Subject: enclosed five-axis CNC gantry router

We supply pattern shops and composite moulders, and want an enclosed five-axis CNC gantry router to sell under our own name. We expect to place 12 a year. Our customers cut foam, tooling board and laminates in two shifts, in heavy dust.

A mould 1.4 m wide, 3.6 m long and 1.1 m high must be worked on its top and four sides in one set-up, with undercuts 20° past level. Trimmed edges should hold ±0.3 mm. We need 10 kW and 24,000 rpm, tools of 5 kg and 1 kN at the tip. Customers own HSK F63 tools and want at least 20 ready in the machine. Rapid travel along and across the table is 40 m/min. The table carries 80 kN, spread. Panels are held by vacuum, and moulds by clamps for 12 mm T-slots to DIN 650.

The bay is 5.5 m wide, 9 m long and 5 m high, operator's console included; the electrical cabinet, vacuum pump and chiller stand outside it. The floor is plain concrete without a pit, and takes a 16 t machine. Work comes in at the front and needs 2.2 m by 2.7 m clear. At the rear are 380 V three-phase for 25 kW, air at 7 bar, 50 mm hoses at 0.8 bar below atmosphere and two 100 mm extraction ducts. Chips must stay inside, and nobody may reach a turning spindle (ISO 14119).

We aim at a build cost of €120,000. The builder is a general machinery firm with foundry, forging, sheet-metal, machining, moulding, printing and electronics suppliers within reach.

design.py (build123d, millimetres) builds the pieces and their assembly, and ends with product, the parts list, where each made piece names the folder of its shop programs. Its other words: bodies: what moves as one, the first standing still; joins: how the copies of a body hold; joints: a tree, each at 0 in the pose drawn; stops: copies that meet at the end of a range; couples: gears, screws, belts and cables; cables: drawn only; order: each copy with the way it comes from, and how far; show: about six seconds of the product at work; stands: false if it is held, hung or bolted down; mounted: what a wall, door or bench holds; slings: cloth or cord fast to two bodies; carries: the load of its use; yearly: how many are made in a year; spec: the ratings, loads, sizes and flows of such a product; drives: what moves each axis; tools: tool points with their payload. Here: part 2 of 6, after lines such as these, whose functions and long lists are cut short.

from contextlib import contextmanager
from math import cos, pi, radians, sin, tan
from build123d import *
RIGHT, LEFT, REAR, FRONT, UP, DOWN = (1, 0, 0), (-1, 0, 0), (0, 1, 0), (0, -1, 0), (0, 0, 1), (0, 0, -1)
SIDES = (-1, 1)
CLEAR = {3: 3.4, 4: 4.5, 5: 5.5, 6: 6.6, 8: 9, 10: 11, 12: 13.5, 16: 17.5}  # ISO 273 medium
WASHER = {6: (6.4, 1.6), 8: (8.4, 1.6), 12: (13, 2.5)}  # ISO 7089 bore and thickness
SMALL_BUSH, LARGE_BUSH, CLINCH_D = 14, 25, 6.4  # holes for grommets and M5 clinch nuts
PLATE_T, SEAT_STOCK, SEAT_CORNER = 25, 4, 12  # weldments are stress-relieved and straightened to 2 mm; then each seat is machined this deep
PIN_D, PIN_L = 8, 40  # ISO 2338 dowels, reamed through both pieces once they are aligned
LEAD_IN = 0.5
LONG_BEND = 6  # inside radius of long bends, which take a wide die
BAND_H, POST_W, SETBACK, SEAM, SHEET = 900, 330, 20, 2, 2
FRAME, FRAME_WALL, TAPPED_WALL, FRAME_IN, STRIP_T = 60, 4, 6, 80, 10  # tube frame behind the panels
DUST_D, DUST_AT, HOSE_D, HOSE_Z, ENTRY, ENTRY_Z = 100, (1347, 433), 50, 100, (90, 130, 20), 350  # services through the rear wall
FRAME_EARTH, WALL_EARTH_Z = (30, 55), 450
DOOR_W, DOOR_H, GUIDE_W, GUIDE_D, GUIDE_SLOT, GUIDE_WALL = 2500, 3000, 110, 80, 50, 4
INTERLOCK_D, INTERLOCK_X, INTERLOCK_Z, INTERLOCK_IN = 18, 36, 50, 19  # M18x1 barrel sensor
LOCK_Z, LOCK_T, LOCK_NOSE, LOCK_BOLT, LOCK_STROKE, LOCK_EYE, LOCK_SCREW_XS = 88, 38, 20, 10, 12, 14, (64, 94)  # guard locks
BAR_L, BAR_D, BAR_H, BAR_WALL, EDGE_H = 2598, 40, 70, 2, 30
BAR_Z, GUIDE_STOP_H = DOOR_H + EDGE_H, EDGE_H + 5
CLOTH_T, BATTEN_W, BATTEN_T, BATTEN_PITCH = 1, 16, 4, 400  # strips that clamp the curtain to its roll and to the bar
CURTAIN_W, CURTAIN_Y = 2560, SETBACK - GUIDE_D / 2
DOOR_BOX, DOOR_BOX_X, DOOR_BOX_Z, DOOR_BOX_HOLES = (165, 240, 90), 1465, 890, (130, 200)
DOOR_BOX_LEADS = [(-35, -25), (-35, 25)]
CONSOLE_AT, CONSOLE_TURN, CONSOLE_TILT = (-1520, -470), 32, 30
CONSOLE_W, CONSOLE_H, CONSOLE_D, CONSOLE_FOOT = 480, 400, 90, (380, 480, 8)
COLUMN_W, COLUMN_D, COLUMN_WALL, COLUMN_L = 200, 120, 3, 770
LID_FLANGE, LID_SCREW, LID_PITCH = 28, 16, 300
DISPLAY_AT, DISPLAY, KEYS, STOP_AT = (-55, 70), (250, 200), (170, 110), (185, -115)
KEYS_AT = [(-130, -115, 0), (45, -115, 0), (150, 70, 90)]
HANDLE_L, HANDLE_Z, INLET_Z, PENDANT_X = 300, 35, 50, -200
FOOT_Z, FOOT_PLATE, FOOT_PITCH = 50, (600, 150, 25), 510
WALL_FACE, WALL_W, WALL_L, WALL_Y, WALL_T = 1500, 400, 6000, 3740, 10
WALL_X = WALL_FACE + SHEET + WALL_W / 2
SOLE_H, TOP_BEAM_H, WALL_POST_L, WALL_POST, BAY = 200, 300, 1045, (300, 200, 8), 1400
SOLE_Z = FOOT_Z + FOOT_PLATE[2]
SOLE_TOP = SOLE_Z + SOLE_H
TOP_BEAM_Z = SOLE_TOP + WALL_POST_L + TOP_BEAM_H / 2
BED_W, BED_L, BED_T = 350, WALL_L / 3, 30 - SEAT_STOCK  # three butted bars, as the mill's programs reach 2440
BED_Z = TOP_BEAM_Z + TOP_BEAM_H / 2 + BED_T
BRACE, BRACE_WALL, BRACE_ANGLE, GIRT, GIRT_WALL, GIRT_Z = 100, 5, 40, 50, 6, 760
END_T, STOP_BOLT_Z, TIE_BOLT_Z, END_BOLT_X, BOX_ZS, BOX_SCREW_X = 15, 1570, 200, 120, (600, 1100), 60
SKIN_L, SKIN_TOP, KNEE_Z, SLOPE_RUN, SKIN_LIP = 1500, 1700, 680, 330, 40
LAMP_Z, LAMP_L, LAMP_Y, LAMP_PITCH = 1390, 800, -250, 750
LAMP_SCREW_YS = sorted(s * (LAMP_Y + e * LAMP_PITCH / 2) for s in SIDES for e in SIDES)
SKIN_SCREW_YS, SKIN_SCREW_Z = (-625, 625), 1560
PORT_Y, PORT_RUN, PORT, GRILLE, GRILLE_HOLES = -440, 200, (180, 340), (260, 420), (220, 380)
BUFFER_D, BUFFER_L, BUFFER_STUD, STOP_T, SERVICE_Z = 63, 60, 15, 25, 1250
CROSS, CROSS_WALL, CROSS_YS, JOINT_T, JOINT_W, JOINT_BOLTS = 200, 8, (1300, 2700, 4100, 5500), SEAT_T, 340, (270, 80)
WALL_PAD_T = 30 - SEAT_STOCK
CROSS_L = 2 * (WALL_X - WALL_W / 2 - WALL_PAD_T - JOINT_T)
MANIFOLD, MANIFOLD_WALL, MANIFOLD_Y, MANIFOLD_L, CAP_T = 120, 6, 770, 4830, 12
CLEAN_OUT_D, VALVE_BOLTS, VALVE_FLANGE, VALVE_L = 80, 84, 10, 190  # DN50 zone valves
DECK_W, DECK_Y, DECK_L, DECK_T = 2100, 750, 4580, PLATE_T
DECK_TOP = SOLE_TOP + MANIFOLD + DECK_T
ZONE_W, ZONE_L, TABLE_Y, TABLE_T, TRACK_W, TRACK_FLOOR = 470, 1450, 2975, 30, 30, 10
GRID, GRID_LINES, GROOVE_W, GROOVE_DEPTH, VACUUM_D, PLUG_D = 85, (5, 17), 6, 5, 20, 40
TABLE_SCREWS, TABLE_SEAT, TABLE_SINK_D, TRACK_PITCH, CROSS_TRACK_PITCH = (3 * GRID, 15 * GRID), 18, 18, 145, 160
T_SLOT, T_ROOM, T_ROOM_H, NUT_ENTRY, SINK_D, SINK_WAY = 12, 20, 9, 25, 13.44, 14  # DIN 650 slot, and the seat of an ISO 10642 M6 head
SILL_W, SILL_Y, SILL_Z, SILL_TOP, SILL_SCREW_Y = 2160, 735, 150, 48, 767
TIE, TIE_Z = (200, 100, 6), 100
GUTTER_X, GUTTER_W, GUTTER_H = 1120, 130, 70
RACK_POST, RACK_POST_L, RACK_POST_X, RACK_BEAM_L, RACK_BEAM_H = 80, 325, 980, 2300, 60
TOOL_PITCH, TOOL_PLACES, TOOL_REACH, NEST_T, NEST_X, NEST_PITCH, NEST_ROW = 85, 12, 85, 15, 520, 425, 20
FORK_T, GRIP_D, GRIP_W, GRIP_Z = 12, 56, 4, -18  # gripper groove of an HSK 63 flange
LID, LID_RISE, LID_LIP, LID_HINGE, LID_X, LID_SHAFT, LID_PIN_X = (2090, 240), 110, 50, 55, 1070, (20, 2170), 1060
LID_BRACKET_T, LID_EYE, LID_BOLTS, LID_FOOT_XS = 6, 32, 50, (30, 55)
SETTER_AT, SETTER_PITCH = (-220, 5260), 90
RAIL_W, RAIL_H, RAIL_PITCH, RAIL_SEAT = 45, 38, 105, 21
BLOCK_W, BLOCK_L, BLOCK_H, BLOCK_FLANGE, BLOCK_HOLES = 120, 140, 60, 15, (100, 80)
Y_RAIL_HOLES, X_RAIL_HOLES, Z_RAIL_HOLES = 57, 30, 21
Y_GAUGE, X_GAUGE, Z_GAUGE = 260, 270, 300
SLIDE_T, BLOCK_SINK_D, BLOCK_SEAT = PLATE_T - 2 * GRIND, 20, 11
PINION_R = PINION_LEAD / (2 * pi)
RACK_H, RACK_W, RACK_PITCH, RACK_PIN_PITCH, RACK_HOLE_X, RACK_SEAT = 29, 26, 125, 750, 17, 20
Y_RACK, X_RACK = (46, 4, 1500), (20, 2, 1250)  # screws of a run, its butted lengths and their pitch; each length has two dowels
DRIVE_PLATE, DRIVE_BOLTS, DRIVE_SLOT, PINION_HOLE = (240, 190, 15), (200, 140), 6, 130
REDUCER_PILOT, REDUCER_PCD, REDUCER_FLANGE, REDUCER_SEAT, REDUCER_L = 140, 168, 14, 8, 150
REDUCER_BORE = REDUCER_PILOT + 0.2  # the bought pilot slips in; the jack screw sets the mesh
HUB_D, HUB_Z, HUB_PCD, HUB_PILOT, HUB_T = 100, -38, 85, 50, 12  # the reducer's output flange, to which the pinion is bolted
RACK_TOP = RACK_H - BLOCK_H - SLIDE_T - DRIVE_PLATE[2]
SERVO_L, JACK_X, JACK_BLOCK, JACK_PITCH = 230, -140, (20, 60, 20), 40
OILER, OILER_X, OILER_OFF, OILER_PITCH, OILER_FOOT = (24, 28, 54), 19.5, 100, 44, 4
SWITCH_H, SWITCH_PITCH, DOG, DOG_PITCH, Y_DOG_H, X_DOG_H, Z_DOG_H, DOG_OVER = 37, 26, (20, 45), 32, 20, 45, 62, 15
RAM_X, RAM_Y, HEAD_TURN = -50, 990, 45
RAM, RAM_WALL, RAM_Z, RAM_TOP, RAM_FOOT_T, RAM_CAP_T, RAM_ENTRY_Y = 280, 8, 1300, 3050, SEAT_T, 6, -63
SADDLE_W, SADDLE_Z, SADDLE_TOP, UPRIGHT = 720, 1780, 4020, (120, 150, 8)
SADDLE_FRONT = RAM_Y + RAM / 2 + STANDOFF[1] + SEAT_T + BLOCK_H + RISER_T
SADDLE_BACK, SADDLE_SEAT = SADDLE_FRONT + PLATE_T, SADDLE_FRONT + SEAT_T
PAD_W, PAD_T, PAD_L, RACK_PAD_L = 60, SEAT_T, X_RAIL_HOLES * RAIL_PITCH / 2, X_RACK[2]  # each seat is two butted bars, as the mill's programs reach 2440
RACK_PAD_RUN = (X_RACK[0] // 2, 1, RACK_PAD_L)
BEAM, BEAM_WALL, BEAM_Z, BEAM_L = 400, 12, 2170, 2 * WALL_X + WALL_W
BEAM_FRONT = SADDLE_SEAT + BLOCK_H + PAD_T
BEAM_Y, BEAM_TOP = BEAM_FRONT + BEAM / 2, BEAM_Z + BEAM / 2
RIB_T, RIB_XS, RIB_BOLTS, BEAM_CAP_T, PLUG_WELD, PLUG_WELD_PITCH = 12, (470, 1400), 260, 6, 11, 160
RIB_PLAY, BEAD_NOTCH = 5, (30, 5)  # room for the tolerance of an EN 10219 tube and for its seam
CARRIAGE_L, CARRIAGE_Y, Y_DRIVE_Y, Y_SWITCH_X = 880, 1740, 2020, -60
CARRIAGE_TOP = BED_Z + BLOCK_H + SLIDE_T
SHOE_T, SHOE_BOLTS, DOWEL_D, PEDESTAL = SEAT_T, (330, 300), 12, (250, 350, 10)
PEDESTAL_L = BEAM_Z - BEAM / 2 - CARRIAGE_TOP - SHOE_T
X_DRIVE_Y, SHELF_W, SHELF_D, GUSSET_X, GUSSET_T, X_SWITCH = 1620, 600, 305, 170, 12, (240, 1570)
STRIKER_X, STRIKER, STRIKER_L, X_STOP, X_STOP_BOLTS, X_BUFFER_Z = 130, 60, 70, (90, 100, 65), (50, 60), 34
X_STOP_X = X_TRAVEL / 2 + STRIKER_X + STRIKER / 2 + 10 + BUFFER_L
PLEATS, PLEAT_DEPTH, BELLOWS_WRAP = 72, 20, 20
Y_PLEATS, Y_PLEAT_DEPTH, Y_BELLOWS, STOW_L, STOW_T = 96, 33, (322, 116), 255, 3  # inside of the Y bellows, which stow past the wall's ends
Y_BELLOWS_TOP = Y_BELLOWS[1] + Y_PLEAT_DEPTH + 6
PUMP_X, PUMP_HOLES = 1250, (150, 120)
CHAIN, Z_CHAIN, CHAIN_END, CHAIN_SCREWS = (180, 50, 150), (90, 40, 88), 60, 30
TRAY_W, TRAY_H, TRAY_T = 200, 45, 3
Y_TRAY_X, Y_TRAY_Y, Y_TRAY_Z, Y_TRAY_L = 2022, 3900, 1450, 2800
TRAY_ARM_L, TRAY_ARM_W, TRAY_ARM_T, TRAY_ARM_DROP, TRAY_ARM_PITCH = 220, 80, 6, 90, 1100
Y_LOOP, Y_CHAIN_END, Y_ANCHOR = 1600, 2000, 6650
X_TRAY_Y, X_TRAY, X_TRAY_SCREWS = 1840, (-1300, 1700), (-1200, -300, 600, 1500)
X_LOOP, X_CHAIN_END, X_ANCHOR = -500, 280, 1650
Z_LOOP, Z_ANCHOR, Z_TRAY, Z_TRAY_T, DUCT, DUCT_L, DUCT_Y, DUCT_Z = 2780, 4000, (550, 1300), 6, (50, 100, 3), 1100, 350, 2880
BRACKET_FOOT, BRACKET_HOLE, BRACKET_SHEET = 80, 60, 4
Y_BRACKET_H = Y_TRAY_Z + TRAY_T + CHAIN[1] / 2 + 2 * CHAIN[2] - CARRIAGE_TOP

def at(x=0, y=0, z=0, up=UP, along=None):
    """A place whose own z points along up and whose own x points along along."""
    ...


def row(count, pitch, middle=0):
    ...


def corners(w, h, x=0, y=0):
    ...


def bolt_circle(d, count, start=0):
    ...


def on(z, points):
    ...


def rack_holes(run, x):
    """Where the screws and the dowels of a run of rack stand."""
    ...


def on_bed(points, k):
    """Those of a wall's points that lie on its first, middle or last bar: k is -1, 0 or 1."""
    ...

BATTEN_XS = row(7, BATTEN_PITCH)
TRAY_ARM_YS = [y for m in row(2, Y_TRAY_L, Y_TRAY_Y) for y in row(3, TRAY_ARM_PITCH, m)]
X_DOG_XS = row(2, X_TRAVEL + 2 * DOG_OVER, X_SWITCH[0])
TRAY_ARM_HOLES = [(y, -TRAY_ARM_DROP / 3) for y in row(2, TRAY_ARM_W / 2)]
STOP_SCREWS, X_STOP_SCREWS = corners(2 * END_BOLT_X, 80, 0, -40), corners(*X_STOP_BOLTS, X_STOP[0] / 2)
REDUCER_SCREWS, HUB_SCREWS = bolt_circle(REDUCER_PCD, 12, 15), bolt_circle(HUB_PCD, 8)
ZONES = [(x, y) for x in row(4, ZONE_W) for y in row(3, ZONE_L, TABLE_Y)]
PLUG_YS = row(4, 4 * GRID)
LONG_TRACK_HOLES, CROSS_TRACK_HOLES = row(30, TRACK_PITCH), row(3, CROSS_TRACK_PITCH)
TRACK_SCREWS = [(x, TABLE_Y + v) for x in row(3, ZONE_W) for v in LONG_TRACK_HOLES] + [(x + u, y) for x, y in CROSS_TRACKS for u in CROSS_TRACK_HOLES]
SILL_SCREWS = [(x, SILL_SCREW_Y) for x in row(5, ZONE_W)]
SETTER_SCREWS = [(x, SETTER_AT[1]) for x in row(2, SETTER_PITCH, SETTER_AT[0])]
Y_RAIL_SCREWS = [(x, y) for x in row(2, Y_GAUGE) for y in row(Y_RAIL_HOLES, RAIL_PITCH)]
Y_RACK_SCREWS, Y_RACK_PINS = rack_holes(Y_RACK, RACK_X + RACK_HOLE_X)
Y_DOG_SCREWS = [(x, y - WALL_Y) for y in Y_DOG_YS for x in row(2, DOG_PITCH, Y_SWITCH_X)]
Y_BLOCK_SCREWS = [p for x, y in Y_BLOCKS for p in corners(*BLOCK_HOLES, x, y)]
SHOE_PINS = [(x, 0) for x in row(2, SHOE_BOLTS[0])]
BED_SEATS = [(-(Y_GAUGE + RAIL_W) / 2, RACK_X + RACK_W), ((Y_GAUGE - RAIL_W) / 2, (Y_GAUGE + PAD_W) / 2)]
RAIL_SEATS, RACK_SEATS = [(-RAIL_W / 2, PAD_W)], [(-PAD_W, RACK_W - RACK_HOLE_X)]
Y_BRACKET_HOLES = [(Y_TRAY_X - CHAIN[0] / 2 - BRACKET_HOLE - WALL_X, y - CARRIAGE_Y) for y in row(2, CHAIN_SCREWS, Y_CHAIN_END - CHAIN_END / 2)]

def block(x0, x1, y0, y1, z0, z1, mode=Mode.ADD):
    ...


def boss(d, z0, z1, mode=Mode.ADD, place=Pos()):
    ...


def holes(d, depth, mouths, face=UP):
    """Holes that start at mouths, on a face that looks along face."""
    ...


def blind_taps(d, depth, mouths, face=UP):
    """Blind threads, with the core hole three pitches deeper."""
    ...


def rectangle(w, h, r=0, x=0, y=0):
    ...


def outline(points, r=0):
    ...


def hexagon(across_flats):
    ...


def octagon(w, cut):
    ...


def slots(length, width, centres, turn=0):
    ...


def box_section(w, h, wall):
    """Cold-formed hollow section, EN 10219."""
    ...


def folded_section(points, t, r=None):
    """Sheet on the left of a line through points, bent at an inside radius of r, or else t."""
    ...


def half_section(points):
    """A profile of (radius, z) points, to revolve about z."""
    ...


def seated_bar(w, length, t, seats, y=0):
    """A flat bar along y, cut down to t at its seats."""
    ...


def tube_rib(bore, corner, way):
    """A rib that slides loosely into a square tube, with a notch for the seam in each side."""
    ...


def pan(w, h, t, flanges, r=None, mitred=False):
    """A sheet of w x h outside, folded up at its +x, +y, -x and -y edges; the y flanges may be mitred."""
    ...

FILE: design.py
def make_curtain_hem():
    with BuildPart() as part:
        block(-CURTAIN_W / 2, CURTAIN_W / 2, -BATTEN_W, CLOTH_T, 0, CLOTH_T)
        holes(CLEAR[6], CLOTH_T, [(x, -BATTEN_W / 2, CLOTH_T) for x in BATTEN_XS])
    return part.part


def make_curtain_batten():
    with BuildPart() as part:
        extrude(rectangle(CURTAIN_W, BATTEN_W), BATTEN_T)
        holes(CLEAR[6], BATTEN_T, [(x, 0, BATTEN_T) for x in BATTEN_XS])
    return part.part


def make_bottom_bar():
    with BuildPart() as part:
        extrude(Plane.YZ * box_section(BAR_D, BAR_H, BAR_WALL), BAR_L / 2, both=True)
        holes(CLEAR[6], BAR_H, [(x, -BATTEN_W / 2, BAR_H / 2) for x in BATTEN_XS])
        holes(LOCK_EYE, BAR_WALL, [(x, BAR_D / 2, LOCK_Z - GUIDE_STOP_H - BAR_H / 2) for x in row(2, DOOR_W + 2 * INTERLOCK_X)], REAR)
    return part.part


def make_safety_edge():
    with BuildPart() as part:
        half = BAR_D / 2 - 2 * BAR_WALL
        extrude(Plane.YZ * outline([(-half, 0), (half, 0), (half, -14), (6, -EDGE_H), (-6, -EDGE_H), (-half, -14)], 2), DOOR_W / 2 - 5, both=True)
        extrude(Plane.YZ * outline([(-12, -13), (12, -13), (4, 3 - EDGE_H), (-4, 3 - EDGE_H)], 1), DOOR_W / 2, both=True, mode=Mode.SUBTRACT)
        holes(6, 8, [(x, -BATTEN_W / 2, 0) for x in BATTEN_XS])
    return part.part


def make_door_control():
    with BuildPart() as part:
        extrude(rectangle(*DOOR_BOX[:2], 8), DOOR_BOX[2])
        fillet(part.edges().group_by(Axis.Z)[-1], 4)
        for y in row(3, 55):
            boss(28, DOOR_BOX[2], DOOR_BOX[2] + 10, place=Pos(0, y))
        holes(6, 16, on(0, corners(*DOOR_BOX_HOLES)), DOWN)
        holes(LARGE_BUSH + 2, 7, on(0, DOOR_BOX_LEADS), DOWN)
    return part.part


# Console

def make_console_foot():
    with BuildPart() as part:
        extrude(rectangle(*CONSOLE_FOOT[:2], 25), CONSOLE_FOOT[2])
    return part.part


def make_console_column():
    with BuildPart() as part:
        extrude(box_section(COLUMN_W, COLUMN_D, COLUMN_WALL), COLUMN_L + COLUMN_D)
        split(bisect_by=Plane(Pos(0, 0, COLUMN_L) * Rot(90 - CONSOLE_TILT, 0, 0)), keep=Keep.BOTTOM)
        holes(LARGE_BUSH, COLUMN_WALL, [(COLUMN_W / 2, 0, INLET_Z)], RIGHT)
    return part.part


def make_console_case():
    with BuildPart() as part:
        pan(CONSOLE_W, CONSOLE_H, SHEET, [CONSOLE_D] * 4)
        extrude(rectangle(140, 160, 20, y=-40), SHEET, mode=Mode.SUBTRACT)  # cable way into the column
        holes(CLINCH_D, CONSOLE_H, [(x, CONSOLE_H / 2, CONSOLE_D + 2 * SHEET - LID_SCREW) for x in row(2, LID_PITCH)], REAR)
        holes(CLEAR[6], SHEET, [(CONSOLE_W / 2, y, HANDLE_Z) for y in row(2, HANDLE_L)], RIGHT)
        holes(SMALL_BUSH, SHEET, [(PENDANT_X, -CONSOLE_H / 2, HANDLE_Z)], FRONT)
    return part.part


def make_console_front():
    with BuildPart() as part:
        pan(CONSOLE_W + 2 * SHEET + 1, CONSOLE_H + 2 * SHEET, SHEET, [LID_FLANGE] * 4)
        holes(CLEAR[5], CONSOLE_H + 2 * SHEET, [(x, CONSOLE_H / 2 + SHEET, LID_SCREW) for x in row(2, LID_PITCH)], REAR)
        for x, y, (w, h) in [(*DISPLAY_AT, DISPLAY)] + [(x, y, KEYS[::-1] if turn else KEYS) for x, y, turn in KEYS_AT]:
            extrude(rectangle(w - 30, h - 30, 3, -x, y), SHEET, mode=Mode.SUBTRACT)
            holes(CLEAR[4], SHEET, on(SHEET, corners(w - 14, h - 14, -x, y)))
        holes(22.5, SHEET, [(-STOP_AT[0], STOP_AT[1], SHEET)])  # IEC 60947 22 mm button
    return part.part


def panel_unit(w, h):
    """Bezel and back box of a unit that is screwed into the console from behind."""
    extrude(rectangle(w, h, 6), 10)
    extrude(rectangle(w - 32, h - 32, 3), -35)
    holes(4, 9, on(0, corners(w - 14, h - 14)), DOWN)


def make_display():
    with BuildPart() as part:
        panel_unit(*DISPLAY)
        block(-90, 90, -70, 70, 8, 10, Mode.SUBTRACT)
    return part.part


def make_screen():
    with BuildPart() as part:
        block(-90, 90, -70, 70, 8, 10)
    return part.part


def make_key_panel():
    with BuildPart() as part:
        panel_unit(*KEYS)
        with Locations((0, 0, 11)), GridLocations(24, 24, 6, 4):
            Box(17, 17, 4)
    return part.part


def make_stop_button():
    with BuildPart() as part:
        revolve(half_section([(0, -40), (11, -40), (11, 0), (15, 0), (15, 14), (20, 16), (20, 26), (14, 31), (0, 31)]))
    return part.part


def make_button_nut():
    with BuildPart() as part:
        extrude(hexagon(28), 6)
        Hole(11)
    return part.part


def make_console_handle():
    with BuildPart() as part:
        with BuildLine():
            bow = FilletPolyline((0, -HANDLE_L / 2, 0), (0, -HANDLE_L / 2, 50), (0, HANDLE_L / 2, 50), (0, HANDLE_L / 2, 0), radius=30)
        with BuildSketch(Plane((0, -HANDLE_L / 2, 0))):
            Circle(8)
        sweep(path=bow)
        holes(6, 12, [(0, y, 0) for y in row(2, HANDLE_L)], DOWN)
    return part.part


def make_handwheel():
    with BuildPart() as part:
        extrude(rectangle(60, 170, 14), 40)
        boss(56, 40, 60, place=Pos(0, -40))
        for x in row(2, 28):
            boss(18, 40, 52, place=Pos(x, 45))
    return part.part


# Side walls

def make_wall_sole():
    with BuildPart() as part:
        extrude(Plane.XZ * box_section(WALL_W, SOLE_H, WALL_T), WALL_L / 2, both=True)
    return part.part


def make_wall_beam():
    with BuildPart() as part:
        extrude(Plane.XZ * box_section(WALL_W, TOP_BEAM_H, WALL_T), WALL_L / 2, both=True)
        holes(6, WALL_T, [(-WALL_W / 2, m + y, LAMP_Z - TOP_BEAM_Z) for m in row(4, SKIN_L) for y in LAMP_SCREW_YS], LEFT)
        holes(6, WALL_T, [(-WALL_W / 2, m + y, SKIN_SCREW_Z - TOP_BEAM_Z) for m in row(4, SKIN_L) for y in SKIN_SCREW_YS], LEFT)
        holes(8, WALL_T, [(WALL_W / 2, m + y - WALL_Y, Y_TRAY_Z + z - TOP_BEAM_Z) for m in TRAY_ARM_YS for y, z in TRAY_ARM_HOLES], RIGHT)
    return part.part


def make_wall_post():
    with BuildPart() as part:
        extrude(box_section(*WALL_POST), WALL_POST_L)
        holes(9, WALL_POST[2], [(WALL_POST[0] / 2, 0, 100)], RIGHT)  # vent
    return part.part


def make_wall_brace():
    with BuildPart() as part:
        length = WALL_POST_L / cos(radians(BRACE_ANGLE))
        extrude(box_section(BRACE, BRACE, BRACE_WALL), length / 2 + BRACE, both=True)
        split(bisect_by=Plane(Pos(0, 0, length / 2) * Rot(BRACE_ANGLE, 0, 0)), keep=Keep.BOTTOM)
        split(bisect_by=Plane(Pos(0, 0, -length / 2) * Rot(BRACE_ANGLE, 0, 0)), keep=Keep.TOP)
        holes(9, BRACE_WALL, [(BRACE / 2, 0, 0)], RIGHT)  # vent
    return part.part


def make_wall_girt():
    with BuildPart() as part:
        extrude(Plane.XZ * box_section(GIRT, GIRT, GIRT_WALL), WALL_L / 2 - 20, both=True)
        holes(6, GIRT_WALL, [(-GIRT / 2, m + y, 0) for m in row(4, SKIN_L) for y in SKIN_SCREW_YS], LEFT)
    return part.part


def rail_bed(k):
    seated_bar(BED_W, BED_L, BED_T, BED_SEATS)
    for d, points in ((12, Y_RAIL_SCREWS), (8, Y_RACK_SCREWS), (PIN_D, Y_RACK_PINS), (6, Y_DOG_SCREWS)):
        if on_bed(points, k):
            holes(d, BED_T, on(BED_T, on_bed(points, k)))


def make_rail_bed_start():
    with BuildPart() as part:
        rail_bed(-1)
    return part.part


def make_rail_bed():
    with BuildPart() as part:
        rail_bed(0)
    return part.part


def make_rail_bed_end():
    with BuildPart() as part:
        rail_bed(1)
    return part.part


def make_wall_end():
    with BuildPart() as part:
        height = BED_Z - BED_T - SOLE_Z
        extrude(rectangle(WALL_W, height, 20, y=height / 2), END_T)
        holes(12, END_T, [(s * END_BOLT_X, z - SOLE_Z, END_T) for s in SIDES for z in (TIE_BOLT_Z, STOP_BOLT_Z - 80, STOP_BOLT_Z)])
        holes(6, END_T, [(s * BOX_SCREW_X, z - SOLE_Z, END_T) for s in SIDES for z in (*BOX_ZS, SERVICE_Z)])
        holes(6, END_T, [(0, WALL_EARTH_Z - SOLE_Z, END_T)])
    return part.part


def make_foot_plate():
    with BuildPart() as part:
        extrude(rectangle(*FOOT_PLATE[:2]), FOOT_PLATE[2])
        holes(24, FOOT_PLATE[2], [(x, 0, FOOT_PLATE[2]) for x in row(2, FOOT_PITCH)])
    return part.part


def make_levelling_foot():
    with BuildPart() as part:
        revolve(half_section([(0, 0), (60, 0), (60, 10), (25, 22), (12, 22), (12, 108), (10, 110), (0, 110)]))
        extrude(Plane.XY.offset(22) * hexagon(36), 14)
    return part.part


def make_wall_pad():
    with BuildPart() as part:
        extrude(rectangle(JOINT_W, 150), WALL_PAD_T)
        holes(16, WALL_PAD_T, on(WALL_PAD_T, corners(*JOINT_BOLTS)))
    return part.part


def make_stop_plate():
    with BuildPart() as part:
        top = CARRIAGE_TOP - SLIDE_T / 2 - STOP_BOLT_Z
        extrude(outline([(-160, -110), (160, -110), (160, 40), (50, top + 40), (-50, top + 40), (-160, 40)], 10), STOP_T)
        holes(CLEAR[12], STOP_T, on(STOP_T, STOP_SCREWS))
        holes(10, STOP_T, [(0, top, STOP_T)])
    return part.part


def make_buffer():
    with BuildPart() as part:
        boss(BUFFER_D, 0, BUFFER_L)
        fillet(part.edges().group_by(Axis.Z)[-1], 8)
        boss(10, -BUFFER_STUD, 0)
    return part.part


def port_place(y):
    """The middle of an extraction port on a skin's slope: z out of the sheet, x up the slope."""
    return Pos(-PORT_RUN, y, KNEE_Z - PORT_RUN) * Rot(0, -45, 0)


def skin(port_y=None):
    foot = KNEE_Z - SLOPE_RUN
    section = folded_section([(0, SKIN_TOP), (0, KNEE_Z), (-SLOPE_RUN, foot), (-SLOPE_RUN, foot - SKIN_LIP)], SHEET)
    extrude(Plane.XZ * section, (SKIN_L - SEAM) / 2, both=True)
    holes(CLEAR[8], SHEET, [(0, y, LAMP_Z) for y in LAMP_SCREW_YS] + [(0, y, z) for y in SKIN_SCREW_YS for z in (GIRT_Z, SKIN_SCREW_Z)], LEFT)
    if port_y:
        extrude(port_place(port_y) * rectangle(*PORT, 10), -SHEET, mode=Mode.SUBTRACT)
        for x, y in corners(*GRILLE_HOLES):
            boss(CLEAR[6], -SHEET, 0, Mode.SUBTRACT, port_place(port_y) * Pos(x, y))


def make_right_skin():
    with BuildPart() as part:
        skin(PORT_Y)
    return part.part


def make_left_skin():
    with BuildPart() as part:
        skin(-PORT_Y)
    return part.part


def make_plain_skin():
    with BuildPart() as part:
        skin()
    return part.part


def make_skin_end():
    with BuildPart() as part:
        foot = KNEE_Z - SLOPE_RUN
        extrude(outline([(0, KNEE_Z), (-SLOPE_RUN, foot), (-SLOPE_RUN, SOLE_TOP), (SILL_W / 2 + SEAM - WALL_FACE, SOLE_TOP), (SILL_W / 2 + SEAM - WALL_FACE, SILL_Z), (0, SILL_Z)]), SHEET)
    return part.part


def make_port_grille():
    with BuildPart() as part:
        extrude(rectangle(*GRILLE, 8), SHEET)
        extrude(slots(PORT[0] - 10, 14, [(0, y) for y in row(12, 28)]), SHEET, mode=Mode.SUBTRACT)
        holes(CLEAR[6], SHEET, on(SHEET, corners(*GRILLE_HOLES)))
    return part.part


def make_dust_hood():
    with BuildPart() as part:
        extrude(rectangle(*GRILLE, 8), -13)
        extrude(rectangle(PORT[0] + 6, PORT[1] + 6, 13), -125)
        boss(DUST_D, -PORT[1] / 2 - 45, PORT[1] / 2 + 45, place=at(0, 0, -65, REAR))
        extrude(rectangle(*PORT, 10), -122, mode=Mode.SUBTRACT)
        holes(94, PORT[1] + 90, [(0, PORT[1] / 2 + 45, -65)], REAR)
        holes(6, 13, on(0, corners(*GRILLE_HOLES)))
    return part.part


def make_hood_plug():
    with BuildPart() as part:
        revolve(half_section([(0, 0), (44, 0), (44, -20), (47, -20), (47, 0), (52, 0), (52, 3), (0, 3)]))
    return part.part


def make_tube_lamp():
    with BuildPart() as part:
        extrude(rectangle(60, LAMP_L, 6), 2)
        extrude(rectangle(56, LAMP_PITCH - 30, 22), 45)
        fillet(part.edges().group_by(Axis.Z)[-1], 18)
        holes(CLEAR[6], 2, [(0, y, 2) for y in row(2, LAMP_PITCH)])
    return part.part


def wall_unit(w):
    """The case of a small unit, on its two-hole plate."""
    extrude(rectangle(2 * BOX_SCREW_X + 20, 50, 5), 3)
    extrude(rectangle(w, 75, 8), 60)
    holes(CLEAR[6], 3, [(s * BOX_SCREW_X, 0, 3) for s in SIDES])


def make_stop_station():
    with BuildPart() as part:
        wall_unit(75)
        revolve(half_section([(0, 60), (14, 60), (14, 74), (20, 76), (20, 86), (14, 91), (0, 91)]))
    return part.part


def make_door_release():
    with BuildPart() as part:
        wall_unit(75)
        boss(30, 60, 70)
    return part.part


def make_valve_block():
    with BuildPart() as part:
        wall_unit(95)
        for x in row(3, 28):
            boss(20, 37, 65, place=at(x, 0, 30, FRONT))  # quick couplings for the site's air and the chiller
    return part.part


def make_earth_lug():
    with BuildPart() as part:
        extrude(rectangle(12, 32, 3, y=10), WASHER[6][1])
        block(-4, 4, 12, 26, 0, 7)
        Hole(WASHER[6][0] / 2)
    return part.part


def make_terminal_box():
    with BuildPart() as part:
        pitch = BOX_ZS[1] - BOX_ZS[0]
        extrude(rectangle(2 * BOX_SCREW_X + 40, pitch + 30, 5), 3)
        extrude(rectangle(380, pitch - 40, 10), 160)
        for x, y in corners(180, 200):
            block(x - 60, x + 60, y - 22, y + 22, 160, 190)  # Han 24 B sockets for the cabinet's cables
        holes(CLEAR[6], 3, on(3, corners(2 * BOX_SCREW_X, pitch)))
    return part.part


# Base and table

def make_cross_beam():
    with BuildPart() as part:
        extrude(Plane.YZ * box_section(CROSS, CROSS, CROSS_WALL), CROSS_L / 2, both=True)
        holes(6, CROSS_WALL, [(s * GUTTER_X, 0, CROSS / 2) for s in SIDES])
    return part.part


def make_beam_flange():
    with BuildPart() as part:
        extrude(rectangle(JOINT_W, CROSS + 30, 10), JOINT_T)
        holes(CLEAR[16], JOINT_T, on(JOINT_T, corners(*JOINT_BOLTS)))
    return part.part


def make_vacuum_beam():
    with BuildPart() as part:
        extrude(Plane.XZ * box_section(MANIFOLD, MANIFOLD, MANIFOLD_WALL), -MANIFOLD_L)
        holes(VACUUM_D, MANIFOLD_WALL, [(0, m + y - MANIFOLD_Y, MANIFOLD / 2) for m in row(3, ZONE_L, TABLE_Y) for y in PLUG_YS])
    return part.part


def make_blind_cap():
    with BuildPart() as part:
        extrude(rectangle(MANIFOLD - MANIFOLD_WALL, MANIFOLD - MANIFOLD_WALL, 9), CAP_T)
    return part.part


def make_port_cap():
    with BuildPart() as part:
        extrude(rectangle(MANIFOLD - MANIFOLD_WALL, MANIFOLD - MANIFOLD_WALL, 9), CAP_T)
        Hole(CLEAN_OUT_D / 2)  # with the valve off, the beam is swept out through it
        holes(8, CAP_T, on(CAP_T, corners(VALVE_BOLTS, VALVE_BOLTS)))
    return part.part


def make_zone_valve():
    with BuildPart() as part:
        extrude(rectangle(VALVE_BOLTS + 22, VALVE_BOLTS + 22, 10), VALVE_FLANGE)
        boss(96, VALVE_FLANGE, VALVE_L - 45)
        boss(HOSE_D, VALVE_L - 45, VALVE_L)
        block(-25, 25, -100, -40, 80, 140)  # coil and vacuum switch
        Hole(HOSE_D / 2 - 2)
        holes(CLEAN_OUT_D, 70, [(0, 0, 0)], DOWN)  # room of the strainer
        holes(CLEAR[8], VALVE_FLANGE, on(VALVE_FLANGE, corners(VALVE_BOLTS, VALVE_BOLTS)))
    return part.part


def make_deck():
    with BuildPart() as part:
        extrude(rectangle(DECK_W, DECK_L, 12, y=DECK_Y + DECK_L / 2), DECK_T)
        holes(VACUUM_D, DECK_T, [(x, y + v, DECK_T) for x, y in ZONES for v in PLUG_YS])
        holes(8, DECK_T, [p for x, y in ZONES for p in on(DECK_T, corners(*TABLE_SCREWS, x, y))])
        holes(6, DECK_T, on(DECK_T, TRACK_SCREWS + SILL_SCREWS + SETTER_SCREWS))
    return part.part


def make_table_plate():
    with BuildPart() as part:
        extrude(rectangle(ZONE_W - TRACK_W - 1, ZONE_L - TRACK_W - 1), TABLE_T)
        with BuildSketch(Plane.XY.offset(TABLE_T)):
            with GridLocations(GRID, 0, GRID_LINES[0], 1):
                SlotCenterToCenter((GRID_LINES[1] - 1) * GRID, GROOVE_W, rotation=90)
            with GridLocations(0, GRID, 1, GRID_LINES[1]):
                SlotCenterToCenter((GRID_LINES[0] - 1) * GRID, GROOVE_W)
        extrude(amount=-GROOVE_DEPTH, mode=Mode.SUBTRACT)
        holes(PLUG_D + 2, GROOVE_DEPTH, [(0, y, TABLE_T) for y in PLUG_YS])
        holes(VACUUM_D, TABLE_T, [(0, y, TABLE_T) for y in PLUG_YS])
        holes(CLEAR[8], TABLE_T, on(TABLE_T, corners(*TABLE_SCREWS)))
        holes(TABLE_SINK_D, TABLE_T - TABLE_SEAT, on(TABLE_T, corners(*TABLE_SCREWS)))
    return part.part


def make_vacuum_plug():
    with BuildPart() as part:
        boss(PLUG_D, 0, GROOVE_DEPTH - 0.5)
        boss(VACUUM_D, -12, 0)
    return part.part


def track_profile():
    """Extruded clamping track with a 12 mm T-slot, DIN 650."""
    lip = TRACK_FLOOR + T_ROOM_H
    side = [(TRACK_W / 2, 0), (TRACK_W / 2, TABLE_T), (T_SLOT / 2, TABLE_T), (T_SLOT / 2, lip), (T_ROOM / 2, lip), (T_ROOM / 2, TRACK_FLOOR)]
    return side + [(-x, z) for x, z in side[::-1]]


def track(length, xs):
    """A length of track; its screw heads pass the lips and lie flush under the T-nuts."""
    extrude(Plane.YZ * outline(track_profile()), length / 2, both=True)
    holes(SINK_WAY, TABLE_T - TRACK_FLOOR, [(x, 0, TABLE_T) for x in xs])
    with Locations(*[(x, 0, TRACK_FLOOR) for x in xs]):
        CounterSinkHole(CLEAR[6] / 2, SINK_D / 2, TRACK_FLOOR, 90)


def make_long_track():
    with BuildPart() as part:
        track(3 * ZONE_L + TRACK_W, LONG_TRACK_HOLES)
    return part.part


def make_cross_track():
    with BuildPart() as part:
        length = ZONE_W - TRACK_W - 1
        track(length, CROSS_TRACK_HOLES)
        extrude(Plane.XY.offset(TRACK_FLOOR) * rectangle(2 * NUT_ENTRY, T_ROOM, 4.5, length / 2), TABLE_T, mode=Mode.SUBTRACT)  # a DIN 508 nut drops in here
    return part.part


def make_sill():
    with BuildPart() as part:
        extrude(Plane.YZ * folded_section([(SILL_TOP, SHEET), (0, SHEET), (0, SILL_Z - DECK_TOP), (30, SILL_Z - DECK_TOP)], SHEET, LONG_BEND), SILL_W / 2, both=True)
        holes(CLEAR[8], SHEET, [(x, y - SILL_Y, SHEET) for x, y in SILL_SCREWS])
    return part.part


def make_front_tie():
    with BuildPart() as part:
        extrude(Plane.YZ * box_section(*TIE), WALL_X + WALL_W / 2, both=True)
    return part.part


def make_tie_lug():
    with BuildPart() as part:
        extrude(rectangle(300, 160, 8, y=-50), END_T)
        holes(CLEAR[12], END_T, [(s * END_BOLT_X, 0, END_T) for s in SIDES])
    return part.part


def trough(w, h, t):
    return Plane.YZ * folded_section([(-w / 2, h), (-w / 2, 0), (w / 2, 0), (w / 2, h)], t, LONG_BEND)


def make_gutter():
    with BuildPart() as part:
        extrude(trough(GUTTER_W, GUTTER_H, SHEET), MANIFOLD_L)
        holes(CLEAR[8], SHEET, [(y - MANIFOLD_Y, 0, SHEET) for y in CROSS_YS])
    return part.part


def make_magazine_post():
    with BuildPart() as part:
        extrude(box_section(RACK_POST, RACK_POST, FRAME_WALL), RACK_POST_L)
        holes(9, FRAME_WALL, [(0, RACK_POST / 2, 60)], REAR)  # vent
    return part.part


def make_magazine_beam():
    with BuildPart() as part:
        extrude(Plane.YZ * box_section(RACK_POST, RACK_BEAM_H, TAPPED_WALL), RACK_BEAM_L / 2, both=True)
        holes(6, TAPPED_WALL, [(x, NEST_ROW, RACK_BEAM_H / 2) for s in SIDES for x in row(3, NEST_PITCH, s * NEST_X)])
        holes(8, TAPPED_WALL, [(s * (LID_X + x), RACK_POST / 2, 0) for s in SIDES for x in LID_FOOT_XS], REAR)
    return part.part


def make_tool_nest():
    with BuildPart() as part:
        extrude(rectangle(TOOL_PLACES * TOOL_PITCH + 10, RACK_POST), NEST_T)
        holes(8, NEST_T, [(x, -NEST_ROW, NEST_T) for x in row(TOOL_PLACES, TOOL_PITCH)])
        holes(CLEAR[6], NEST_T, [(x, NEST_ROW, NEST_T) for x in row(3, NEST_PITCH)])
    return part.part


def make_tool_fork():
    with BuildPart() as part:
        tip, heel, throat, flange, land = 30, TOOL_REACH - RACK_POST / 2, GRIP_D / 2 - 0.5, 64, (FORK_T - GRIP_W) / 2
        extrude(rectangle(TOOL_PITCH - 5, TOOL_REACH + tip, 3, y=(TOOL_REACH - tip) / 2), FORK_T)
        block(-tip, tip, heel - 8, heel, -6, 0)  # squares the fork on the edge of its bar
        Hole(GRIP_D / 2)
        extrude(outline([(-throat, 0), (throat, 0), (throat, -12), (flange / 2, -tip), (-flange / 2, -tip), (-throat, -12)]), FORK_T, mode=Mode.SUBTRACT)
        for z in (0, FORK_T - land):
            extrude(Plane.XY.offset(z) * slots(2 * flange, flange, [(0, -flange / 2)], 90), land, mode=Mode.SUBTRACT)
        holes(CLEAR[8], FORK_T, [(0, TOOL_REACH - NEST_ROW, FORK_T)])
    return part.part


def make_magazine_lid():
    with BuildPart() as part:
        pan(*LID, SHEET, [LID_LIP, LID_LIP, LID_LIP, LID_RISE + LID_SHAFT[0] / 2], LONG_BEND)
    return part.part


def make_lid_shaft():
    with BuildPart() as part:
        d, length = LID_SHAFT
        boss(d, -length / 2, length / 2)
        holes(6, d, [(0, d / 2, LID_PIN_X)], REAR)
    return part.part


def make_lid_bracket():
    with BuildPart() as part:
        extrude(folded_section([(0, LID_HINGE + 40), (0, 0), (LID_FOOT_XS[1] + 15, 0)], LID_BRACKET_T), 40, both=True)
        holes(LID_EYE, LID_BRACKET_T, [(0, LID_HINGE, 0)], LEFT)
        holes(CLEAR[6], LID_BRACKET_T, [(0, y, z) for y, z in corners(LID_BOLTS, LID_BOLTS, LID_HINGE)], LEFT)
        holes(CLEAR[8], LID_BRACKET_T, [(x, 0, 0) for x in LID_FOOT_XS], FRONT)
    return part.part


def make_lid_bush():
    with BuildPart() as part:
        boss(LID_EYE + 8, 0, 3)
        boss(LID_EYE, -2 * LID_BRACKET_T, 0)
        Hole(LID_SHAFT[0] / 2 + 0.1)
    return part.part


def make_lid_actuator():
    with BuildPart() as part:
        extrude(rectangle(80, 80, 10), 90)
        boss(30.1, 0, 80, Mode.SUBTRACT)
        boss(50.2, 24.9, 60.1, Mode.SUBTRACT)
        holes(6, 14, on(0, corners(LID_BOLTS, LID_BOLTS)), DOWN)
    return part.part


def make_lid_actuator_hub():
    with BuildPart() as part:
        pin = LID_PIN_X - LID_X - LID_BRACKET_T
        boss(30, pin - 10, 79)
        boss(50, 25, 60)
        holes(LID_SHAFT[0] + 0.05, 37, [(0, 0, pin - 10)], DOWN)
        holes(6, 30, [(0, 15, pin)], REAR)
    return part.part


def make_tool_setter():
    with BuildPart() as part:
        extrude(rectangle(110, 70, 8), 10)
        revolve(half_section([(0, 10), (30, 10), (30, 70), (12, 74), (12, 84), (20, 84), (20, 92), (0, 92)]))
        holes(CLEAR[6], 10, [(x, 0, 10) for x in row(2, SETTER_PITCH)])
    return part.part


# Guides and rack drives

def rail_section(play=0):
    side = [(RAIL_W / 2 + play, 0), (RAIL_W / 2 + play, 12 + play), (16 + play, 18), (16 + play, 24), (RAIL_W / 2 + play, 30 - play), (RAIL_W / 2 + play, RAIL_H + play)]
    return Plane.XZ * outline(side + [(-x, z) for x, z in side[::-1]])


def rail(count, length=None):
    extrude(rail_section(), (length or (count - 1) * RAIL_PITCH + RAIL_W) / 2, both=True)  # over 4000 it is two butted lengths
    mouths = [(0, y, RAIL_H) for y in row(count, RAIL_PITCH)]
    holes(14, RAIL_H, mouths)
    holes(20, RAIL_H - RAIL_SEAT, mouths)


def make_y_rail():
    with BuildPart() as part:
        rail(Y_RAIL_HOLES, WALL_L)
    return part.part


def make_x_rail():
    with BuildPart() as part:
        rail(X_RAIL_HOLES)
    return part.part


def make_z_rail():
    with BuildPart() as part:
        rail(Z_RAIL_HOLES)
    return part.part


def make_guide_block():
    with BuildPart() as part:
        block(-41, 41, -BLOCK_L / 2, BLOCK_L / 2, 10, BLOCK_H - 2)
        block(-BLOCK_W / 2, BLOCK_W / 2, -50, 50, BLOCK_H - BLOCK_FLANGE, BLOCK_H)
        extrude(rail_section(0.04), BLOCK_L / 2, both=True, mode=Mode.SUBTRACT)
        holes(12, BLOCK_FLANGE, on(BLOCK_H, corners(*BLOCK_HOLES)))
    return part.part


def rack(run):
    """A run of helical rack, drawn to its pitch line."""
    screws, pins = rack_holes(run, RACK_HOLE_X)
    extrude(rectangle(RACK_W, len(screws) * RACK_PITCH, x=RACK_W / 2), RACK_H)  # butted lengths drawn as one, without teeth
    holes(CLEAR[8], RACK_H, on(RACK_H, screws))
    holes(14, RACK_H - RACK_SEAT, on(RACK_H, screws))
    holes(PIN_D, RACK_H, on(RACK_H, pins))


def make_y_rack():
    with BuildPart() as part:
        rack(Y_RACK)
    return part.part


def make_x_rack():
    with BuildPart() as part:
        rack(X_RACK)
    return part.part


def make_pinion():
    with BuildPart() as part:
        boss(HUB_D, HUB_Z - HUB_T, HUB_Z)
        boss(54, RACK_TOP + 2, HUB_Z - HUB_T)
        fillet(part.edges().filter_by(GeomType.CIRCLE).group_by(SortBy.RADIUS)[0].sort_by(Axis.Z)[-1], 4)
        boss(2 * PINION_R, RACK_TOP + 2 - RACK_H, RACK_TOP + 2)  # drawn to its pitch circle
        boss(HUB_PILOT - 0.02, HUB_Z, HUB_Z + 5)
        chamfer(part.edges().group_by(Axis.Z)[-1], LEAD_IN)
        holes(CLEAR[8], HUB_T, on(HUB_Z, HUB_SCREWS))
    return part.part


def make_reducer_case():
    with BuildPart() as part:
        nose, seat = HUB_Z + 8, HUB_D / 2 + 0.05
        boss(120, nose, 0)
        boss(REDUCER_PILOT - 0.03, -12, 100)
        boss(REDUCER_PCD + 12, 0, REDUCER_FLANGE)
        extrude(Plane.XY.offset(100) * rectangle(180, 180, 14), REDUCER_L - 100)
        revolve(half_section([(0, nose), (seat, nose), (seat, 19.9), (58, 19.9), (58, 62), (25.05, 62), (25.05, 99.9), (32.05, 99.9), (32.05, 116.1), (25.05, 116.1), (25.05, 145), (57.17, 145), (57.17, REDUCER_L), (0, REDUCER_L)]), mode=Mode.SUBTRACT)
        holes(6, REDUCER_FLANGE, on(0, REDUCER_SCREWS), DOWN)
        holes(12, 24, on(REDUCER_L, bolt_circle(200, 4, 45)))
    return part.part


def make_reducer_carrier():
    with BuildPart() as part:
        boss(HUB_D, HUB_Z, 20)
        boss(114, 20, 61)
        holes(HUB_PILOT, 6, [(0, 0, HUB_Z)], DOWN)
        holes(8, 16, on(HUB_Z, HUB_SCREWS), DOWN)
    return part.part


def make_reducer_sun():
    with BuildPart() as part:
        boss(50, 61.5, 144)
        boss(64, 100, 116)
        holes(35, 75, [(0, 0, 144)])
        block(0, 20.8, -5, 5, 69, 144, Mode.SUBTRACT)
    return part.part


def make_servo_key():
    with BuildPart() as part:
        extrude(Plane.YZ.offset(12.5) * slots(56, 10, [(0, -45)], 90), 8)
    return part.part


def servo(flange, length, pilot, pcd, screw, shaft):
    """Case of an AC servo: flange, stator, encoder cap and the socket of its hybrid cable."""
    extrude(rectangle(flange, flange, 12), 16)
    boss(pilot - 0.03, -3, 0)
    extrude(Plane.XY.offset(16) * octagon(flange - 4, round(0.3 * flange)), length - 56)
    boss(flange - 40, length - 40, length)
    boss(28, length, length + 25)
    boss(shaft + 0.1, -3, 30, Mode.SUBTRACT)
    boss(flange / 2 + 1, 29.9, length - 59.9, Mode.SUBTRACT)
    holes(CLEAR[screw], 16, on(16, bolt_circle(pcd, 4, 45)))


def make_servo_case():
    with BuildPart() as part:
        servo(180, SERVO_L, 114.3, 200, 12, 35)
    return part.part

def make_servo_rotor():
    with BuildPart() as part:
        boss(35, -79, 30)
        boss(90, 30, 170)
        add(make_servo_key(), mode=Mode.SUBTRACT)
    return part.part


def make_drive_plate():
    with BuildPart() as part:
        w, length, t = DRIVE_PLATE
        extrude(rectangle(w, length), t)
        Hole(REDUCER_BORE / 2)
        chamfer(part.edges().filter_by(GeomType.CIRCLE).sort_by(Axis.Z)[-1], LEAD_IN)
        holes(CLEAR[6], t, on(t, REDUCER_SCREWS))
        holes(11, t - REDUCER_SEAT, on(0, REDUCER_SCREWS), DOWN)
        extrude(slots(CLEAR[12] + DRIVE_SLOT, CLEAR[12], corners(*DRIVE_BOLTS)), t, mode=Mode.SUBTRACT)
    return part.part


def make_jack_block():
    with BuildPart() as part:
        w, length, h = JACK_BLOCK
        extrude(rectangle(w, length), h)
        holes(8, w, [(w / 2, 0, h / 2)], RIGHT)
        holes(CLEAR[8], h, [(0, y, h) for y in row(2, JACK_PITCH)])
    return part.part


def make_rack_oiler():
    with BuildPart() as part:
        extrude(rectangle(OILER[0], OILER_PITCH + 14, 3), OILER_FOOT)
        extrude(rectangle(*OILER[:2], 3), OILER[2])  # its felt wheel runs in the rack's teeth, and is drawn as one with the holder
        holes(CLEAR[5], OILER_FOOT, [(0, y, OILER_FOOT) for y in row(2, OILER_PITCH)])
    return part.part


def make_limit_switch():
    with BuildPart() as part:
        extrude(rectangle(26, 40, 3), 12)
        boss(16, 12, SWITCH_H)
        holes(CLEAR[4], 12, [(0, y, 12) for y in row(2, SWITCH_PITCH)])
    return part.part


def dog(height):
    """What a limit switch senses, 5 mm past the end of the travel."""
    extrude(rectangle(*DOG), height)
    holes(CLEAR[6], height, [(0, y, height) for y in row(2, DOG_PITCH)])


def make_y_dog():
    with BuildPart() as part:
        dog(Y_DOG_H)
    return part.part


def make_x_dog():
    with BuildPart() as part:
        dog(X_DOG_H)
    return part.part


def make_z_dog():
    with BuildPart() as part:
        dog(Z_DOG_H)
    return part.part


# Bridge

def make_carriage_plate():
    with BuildPart() as part:
        drive = Y_DRIVE_Y - CARRIAGE_Y
        extrude(rectangle(WALL_W, CARRIAGE_L, 15), SLIDE_T)
        holes(PINION_HOLE, SLIDE_T, [(0, drive, SLIDE_T)])
        holes(CLEAR[12], SLIDE_T, on(SLIDE_T, Y_BLOCK_SCREWS))
        holes(BLOCK_SINK_D, SLIDE_T - BLOCK_SEAT, on(SLIDE_T, Y_BLOCK_SCREWS))
        holes(8, SLIDE_T, on(SLIDE_T, corners(2 * JACK_X, JACK_PITCH, 0, drive)))
        holes(12, SLIDE_T, on(SLIDE_T, corners(*DRIVE_BOLTS, 0, drive)))
        holes(16, SLIDE_T, on(SLIDE_T, corners(*SHOE_BOLTS, 0, BEAM_Y - CARRIAGE_Y)))
        holes(DOWEL_D, SLIDE_T, [(x, BEAM_Y - CARRIAGE_Y, SLIDE_T) for x, _ in SHOE_PINS])
        holes(6, SLIDE_T, on(SLIDE_T, Y_BRACKET_HOLES))
        blind_taps(4, 10, [(Y_SWITCH_X, y, 0) for y in row(2, SWITCH_PITCH)], DOWN)
        blind_taps(5, 10, on(0, corners(2 * OILER_X, OILER_PITCH, 0, drive - OILER_OFF)), DOWN)
        for e in SIDES:
            blind_taps(6, 12, [(x, e * CARRIAGE_L / 2, SLIDE_T / 2) for x in row(2, Y_GAUGE)], (0, e, 0))
    return part.part


def make_bridge_shoe():
    with BuildPart() as part:
        extrude(rectangle(WALL_W, BEAM, 15), SHOE_T)
        holes(120, SHOE_T, [(0, 0, SHOE_T)])
        holes(CLEAR[16], SHOE_T, on(SHOE_T, corners(*SHOE_BOLTS)))
        holes(DOWEL_D, SHOE_T, on(SHOE_T, SHOE_PINS))
    return part.part


def make_pedestal():
    with BuildPart() as part:
        extrude(box_section(*PEDESTAL), PEDESTAL_L)
    return part.part


def make_bridge_beam():
    with BuildPart() as part:
        extrude(Plane.YZ * box_section(BEAM, BEAM, BEAM_WALL), BEAM_L / 2, both=True)
        holes(12, BEAM_WALL, [(s * (X_STOP_X + x), -BEAM / 2, z) for s in SIDES for x, z in X_STOP_SCREWS], FRONT)
        welds = [p for x in RIB_XS for p in corners(2 * x + RIB_T, PLUG_WELD_PITCH)]  # the ribs are plug-welded through the walls
        holes(PLUG_WELD, BEAM, [(x, y, BEAM / 2) for x, y in welds])
        holes(PLUG_WELD, BEAM, [(x, BEAM / 2, z) for x, z in welds], REAR)
        holes(6, BEAM_WALL, [(x, X_TRAY_Y - BEAM_Y, BEAM / 2) for x in X_TRAY_SCREWS])
        holes(6, BEAM_WALL, [(X_ANCHOR - CHAIN_END / 2, y, BEAM / 2) for y in row(2, CHAIN_SCREWS, X_TRAY_Y - BEAM_Y)])
        holes(6, BEAM_WALL, [(x, BEAM / 2, z) for x, z in corners(*PUMP_HOLES, PUMP_X)], REAR)
        holes(6, BEAM_WALL, [(x, y - BEAM_Y, BEAM / 2) for x in X_DOG_XS for y in row(2, DOG_PITCH, X_SWITCH[1])])
    return part.part


def make_beam_rib():
    with BuildPart() as part:
        tube_rib(BEAM - 2 * BEAM_WALL, 25, 220)
    return part.part


def make_end_rib():
    with BuildPart() as part:
        tube_rib(BEAM - 2 * BEAM_WALL, 25, 220)
        holes(8, RIB_T, on(RIB_T, corners(RIB_BOLTS, RIB_BOLTS, 0, RIB_PLAY / 2)))
    return part.part


def make_beam_cap():
    with BuildPart() as part:
        front = BEAM_Y - SADDLE_FRONT + 5
        extrude(rectangle(front + BEAM / 2, BEAM + 60, 12, x=(BEAM / 2 - front) / 2), BEAM_CAP_T)
        holes(CLEAR[8], BEAM_CAP_T, on(BEAM_CAP_T, corners(RIB_BOLTS, RIB_BOLTS)))
    return part.part


def make_rail_pad():
    with BuildPart() as part:
        seated_bar(PAD_W, PAD_L, PAD_T, RAIL_SEATS)
        holes(12, PAD_T, [(0, y, PAD_T) for y in row(X_RAIL_HOLES // 2, RAIL_PITCH)])
    return part.part


def make_rack_pad():
    with BuildPart() as part:
        screws, pins = rack_holes(RACK_PAD_RUN, 0)
        seated_bar(PAD_W, RACK_PAD_L, PAD_T, RACK_SEATS)
        holes(8, PAD_T, on(PAD_T, screws))
        holes(PIN_D, PAD_T, on(PAD_T, pins))
    return part.part


def make_stop_block():
    with BuildPart() as part:
        length, w, h = X_STOP
        extrude(rectangle(length, w, x=length / 2), h)
        holes(CLEAR[12], h, on(h, X_STOP_SCREWS))
        blind_taps(10, BUFFER_STUD + 3, [(0, 0, X_BUFFER_Z)], LEFT)
    return part.part


def bellows(length, section, pleats, depth):
    """A pleated cover along z, with a frame at each end."""
    folds = []
    for k in range(2 * pleats + 1):
        out = 1 + depth * (k % 2)
        folds.append(Pos(0, 0, 2 + k * (length - 4) / (2 * pleats)) * section(out, out + 2))
    loft(folds, ruled=True)
    for z in (0, length - 2):
        extrude(Pos(0, 0, z) * section(0.5, depth + 3.5), 2)


def x_bellows_section(inner, outer):
    """It wraps the beam's front; x runs to the rear."""
    back, half = BEAM_FRONT + BELLOWS_WRAP - SADDLE_SEAT, BEAM / 2
    side = [(-inner, half + inner), (back, half + inner), (back, half + outer), (-outer, half + outer)]
    return outline(side + [(x, -y) for x, y in side[::-1]])


def make_left_bellows():
    with BuildPart() as part:
        bellows((BEAM_L - SADDLE_W) / 2 + RAM_X, x_bellows_section, PLEATS, PLEAT_DEPTH)
    return part.part


def make_right_bellows():
    with BuildPart() as part:
        bellows((BEAM_L - SADDLE_W) / 2 - RAM_X, x_bellows_section, PLEATS, PLEAT_DEPTH)
    return part.part


def y_bellows_section(inner, outer):
    """It stands on the edges of the rail bed, over rails, rack and buffer."""
    half, top = Y_BELLOWS[0] / 2, Y_BELLOWS[1]
    side = [(half + inner, top + inner), (half + inner, SEAT_STOCK), (half + outer, SEAT_STOCK), (half + outer, top + outer)]
    return outline(side + [(-x, y) for x, y in side[::-1]])


def y_bellows(end):
    bellows(end * (WALL_Y - CARRIAGE_Y) + (WALL_L - CARRIAGE_L) / 2 + END_T + STOW_L - 2 * STOW_T, y_bellows_section, Y_PLEATS, Y_PLEAT_DEPTH)


def make_front_bellows():
    with BuildPart() as part:
        y_bellows(-1)
    return part.part


def make_rear_bellows():
    with BuildPart() as part:
        y_bellows(1)
    return part.part


def make_bellows_shelf():
    with BuildPart() as part:
        bed = BED_Z - STOP_BOLT_Z
        leg = STOP_T + STOW_T
        extrude(Plane.YZ * folded_section([(bed + Y_BELLOWS_TOP, STOW_L), (bed, STOW_L), (bed, leg), (-100, leg)], STOW_T), WALL_W / 2, both=True)
        holes(CLEAR[12], STOW_T, on(leg, STOP_SCREWS))
    return part.part


def make_carriage_end():
    with BuildPart() as part:
        extrude(rectangle(WALL_W - 4, Y_BELLOWS_TOP - 8, 3, y=Y_BELLOWS_TOP / 2 + 4), STOW_T)
        extrude(rectangle(Y_BELLOWS[0], 2 * RAIL_H + 10, 3), STOW_T, mode=Mode.SUBTRACT)
        holes(CLEAR[6], STOW_T, [(x, BLOCK_H + SLIDE_T / 2, STOW_T) for x in row(2, Y_GAUGE)])
    return part.part


def make_oil_pump():
    with BuildPart() as part:
        extrude(rectangle(PUMP_HOLES[0] + 20, PUMP_HOLES[1] + 30, 6), 3)
        extrude(rectangle(120, 220, 15), 120)
        holes(CLEAR[6], 3, on(3, corners(*PUMP_HOLES)))
    return part.part


# Energy chains

def chain(size, fixed_l, moving_l, keep):
    """A chain whose loop stands at x = 0 and whose two runs go to +x; one part lies in the tray, the other travels."""
    w, h, r = size
    with BuildSketch(Plane.XZ, mode=Mode.PRIVATE) as band:
        with Locations((0, r + h / 2)):
            Circle(r + h / 2)
            Circle(r - h / 2, mode=Mode.SUBTRACT)
        split(bisect_by=Plane.YZ, keep=Keep.BOTTOM)
        Rectangle(fixed_l, h, align=Align.MIN)
        with Locations((0, 2 * r)):
            Rectangle(moving_l, h, align=Align.MIN)
    for y in (w / 2, 8 - w / 2):
        extrude(Pos(0, y) * band.sketch, 8, dir=FRONT)
    links = [Pos(x, 0, z) for end, z in ((fixed_l, h / 2), (moving_l, 2 * r + h / 2)) for x in range(h, int(end) - CHAIN_END - 10, 2 * h)]
    links += [Pos(0, 0, r + h / 2) * Rot(0, a, 0) * Pos(0, 0, -r) for a in (20, 65, 100, 135, 165)]
    with Locations(*[link * Pos(0, 0, s * (h / 2 - 6)) for link in links for s in SIDES]):
        Box(h / 2, w - 16, 4)
    block(fixed_l - CHAIN_END, fixed_l, -w / 2, w / 2, 0, 4)
    block(moving_l - CHAIN_END, moving_l, -w / 2, w / 2, 2 * r, 2 * r + 4)
    holes(CLEAR[6], 4, [(fixed_l - CHAIN_END / 2, y, 4) for y in row(2, CHAIN_SCREWS)])
    holes(6, w, chain_mouths(size, moving_l, 1), REAR)
    split(bisect_by=Plane.XY.offset(h + (0.6 if keep == Keep.TOP else 0.3)), keep=keep)


def chain_mouths(size, moving_l, side):
    return [(x, side * size[0] / 2, 2 * size[2] + size[1] / 2) for x in row(2, CHAIN_SCREWS, moving_l - CHAIN_END / 2)]


Y_RUNS = (Y_ANCHOR - Y_LOOP, Y_CHAIN_END - Y_LOOP)
X_RUNS = (X_ANCHOR - X_LOOP, RAM_X + X_CHAIN_END - X_LOOP)
Z_RUNS = (Z_ANCHOR - Z_LOOP, RAM_TOP - Z_LOOP)


def make_y_chain_run():
    with BuildPart() as part:
        chain(CHAIN, *Y_RUNS, Keep.BOTTOM)
    return part.part


def make_y_chain_loop():
    with BuildPart() as part:
        chain(CHAIN, *Y_RUNS, Keep.TOP)
    return part.part


def make_x_chain_run():
    with BuildPart() as part:
        chain(CHAIN, *X_RUNS, Keep.BOTTOM)
    return part.part


def make_x_chain_loop():
    with BuildPart() as part:
        chain(CHAIN, *X_RUNS, Keep.TOP)
    return part.part


def make_z_chain_run():
    with BuildPart() as part:
        chain(Z_CHAIN, *Z_RUNS, Keep.BOTTOM)
    return part.part


def make_z_chain_loop():
    with BuildPart() as part:
        chain(Z_CHAIN, *Z_RUNS, Keep.TOP)
    return part.part


def make_y_tray():
    with BuildPart() as part:
        extrude(trough(TRAY_W, TRAY_H, TRAY_T), (Y_TRAY_L - SEAM) / 2, both=True)
        holes(CLEAR[8], TRAY_T, [(x, 0, TRAY_T) for x in row(3, TRAY_ARM_PITCH)])
        holes(CLEAR[6], TRAY_T, [(Y_ANCHOR - CHAIN_END / 2 - Y_TRAY_Y - Y_TRAY_L / 2, y, TRAY_T) for y in row(2, CHAIN_SCREWS)])
    return part.part


def make_tray_arm():
    with BuildPart() as part:
        extrude(Plane.XZ * folded_section([(TRAY_ARM_L, 0), (0, 0), (0, -TRAY_ARM_DROP)], TRAY_ARM_T), TRAY_ARM_W / 2, both=True)
        holes(6, TRAY_ARM_T, [(Y_TRAY_X - WALL_X - WALL_W / 2, 0, 0)])
        holes(CLEAR[8], TRAY_ARM_T, [(0, y, z) for y, z in TRAY_ARM_HOLES], LEFT)
    return part.part


def make_x_tray():
    with BuildPart() as part:
        extrude(trough(TRAY_W, TRAY_H, TRAY_T), X_TRAY[1] - X_TRAY[0])
        holes(CLEAR[8], TRAY_T, [(x - X_TRAY[0], 0, TRAY_T) for x in X_TRAY_SCREWS])
        holes(CLEAR[6], TRAY_T, [(X_ANCHOR - CHAIN_END / 2 - X_TRAY[0], y, TRAY_T) for y in row(2, CHAIN_SCREWS)])
    return part.part


def make_z_tray():
    with BuildPart() as part:
        extrude(rectangle(*Z_TRAY, 8, Z_TRAY[0] / 2 - Z_CHAIN[0] / 2, -Z_TRAY[1] / 2), Z_TRAY_T)
        holes(6, Z_TRAY_T, [(x, -CHAIN_END / 2, Z_TRAY_T) for x in row(2, CHAIN_SCREWS)])
    return part.part


def chain_bracket(height):
    extrude(Plane.YZ * folded_section([(0, height + 15), (0, 0), (BRACKET_FOOT, 0)], BRACKET_SHEET), CHAIN_END / 2, both=True)
    holes(CLEAR[6], BRACKET_SHEET, [(x, BRACKET_HOLE, BRACKET_SHEET) for x in row(2, CHAIN_SCREWS)])
    holes(CLEAR[6], BRACKET_SHEET, [(x, 0, height) for x in row(2, CHAIN_SCREWS)], FRONT)


def make_y_chain_bracket():
    with BuildPart() as part:
        chain_bracket(Y_BRACKET_H)
    return part.part
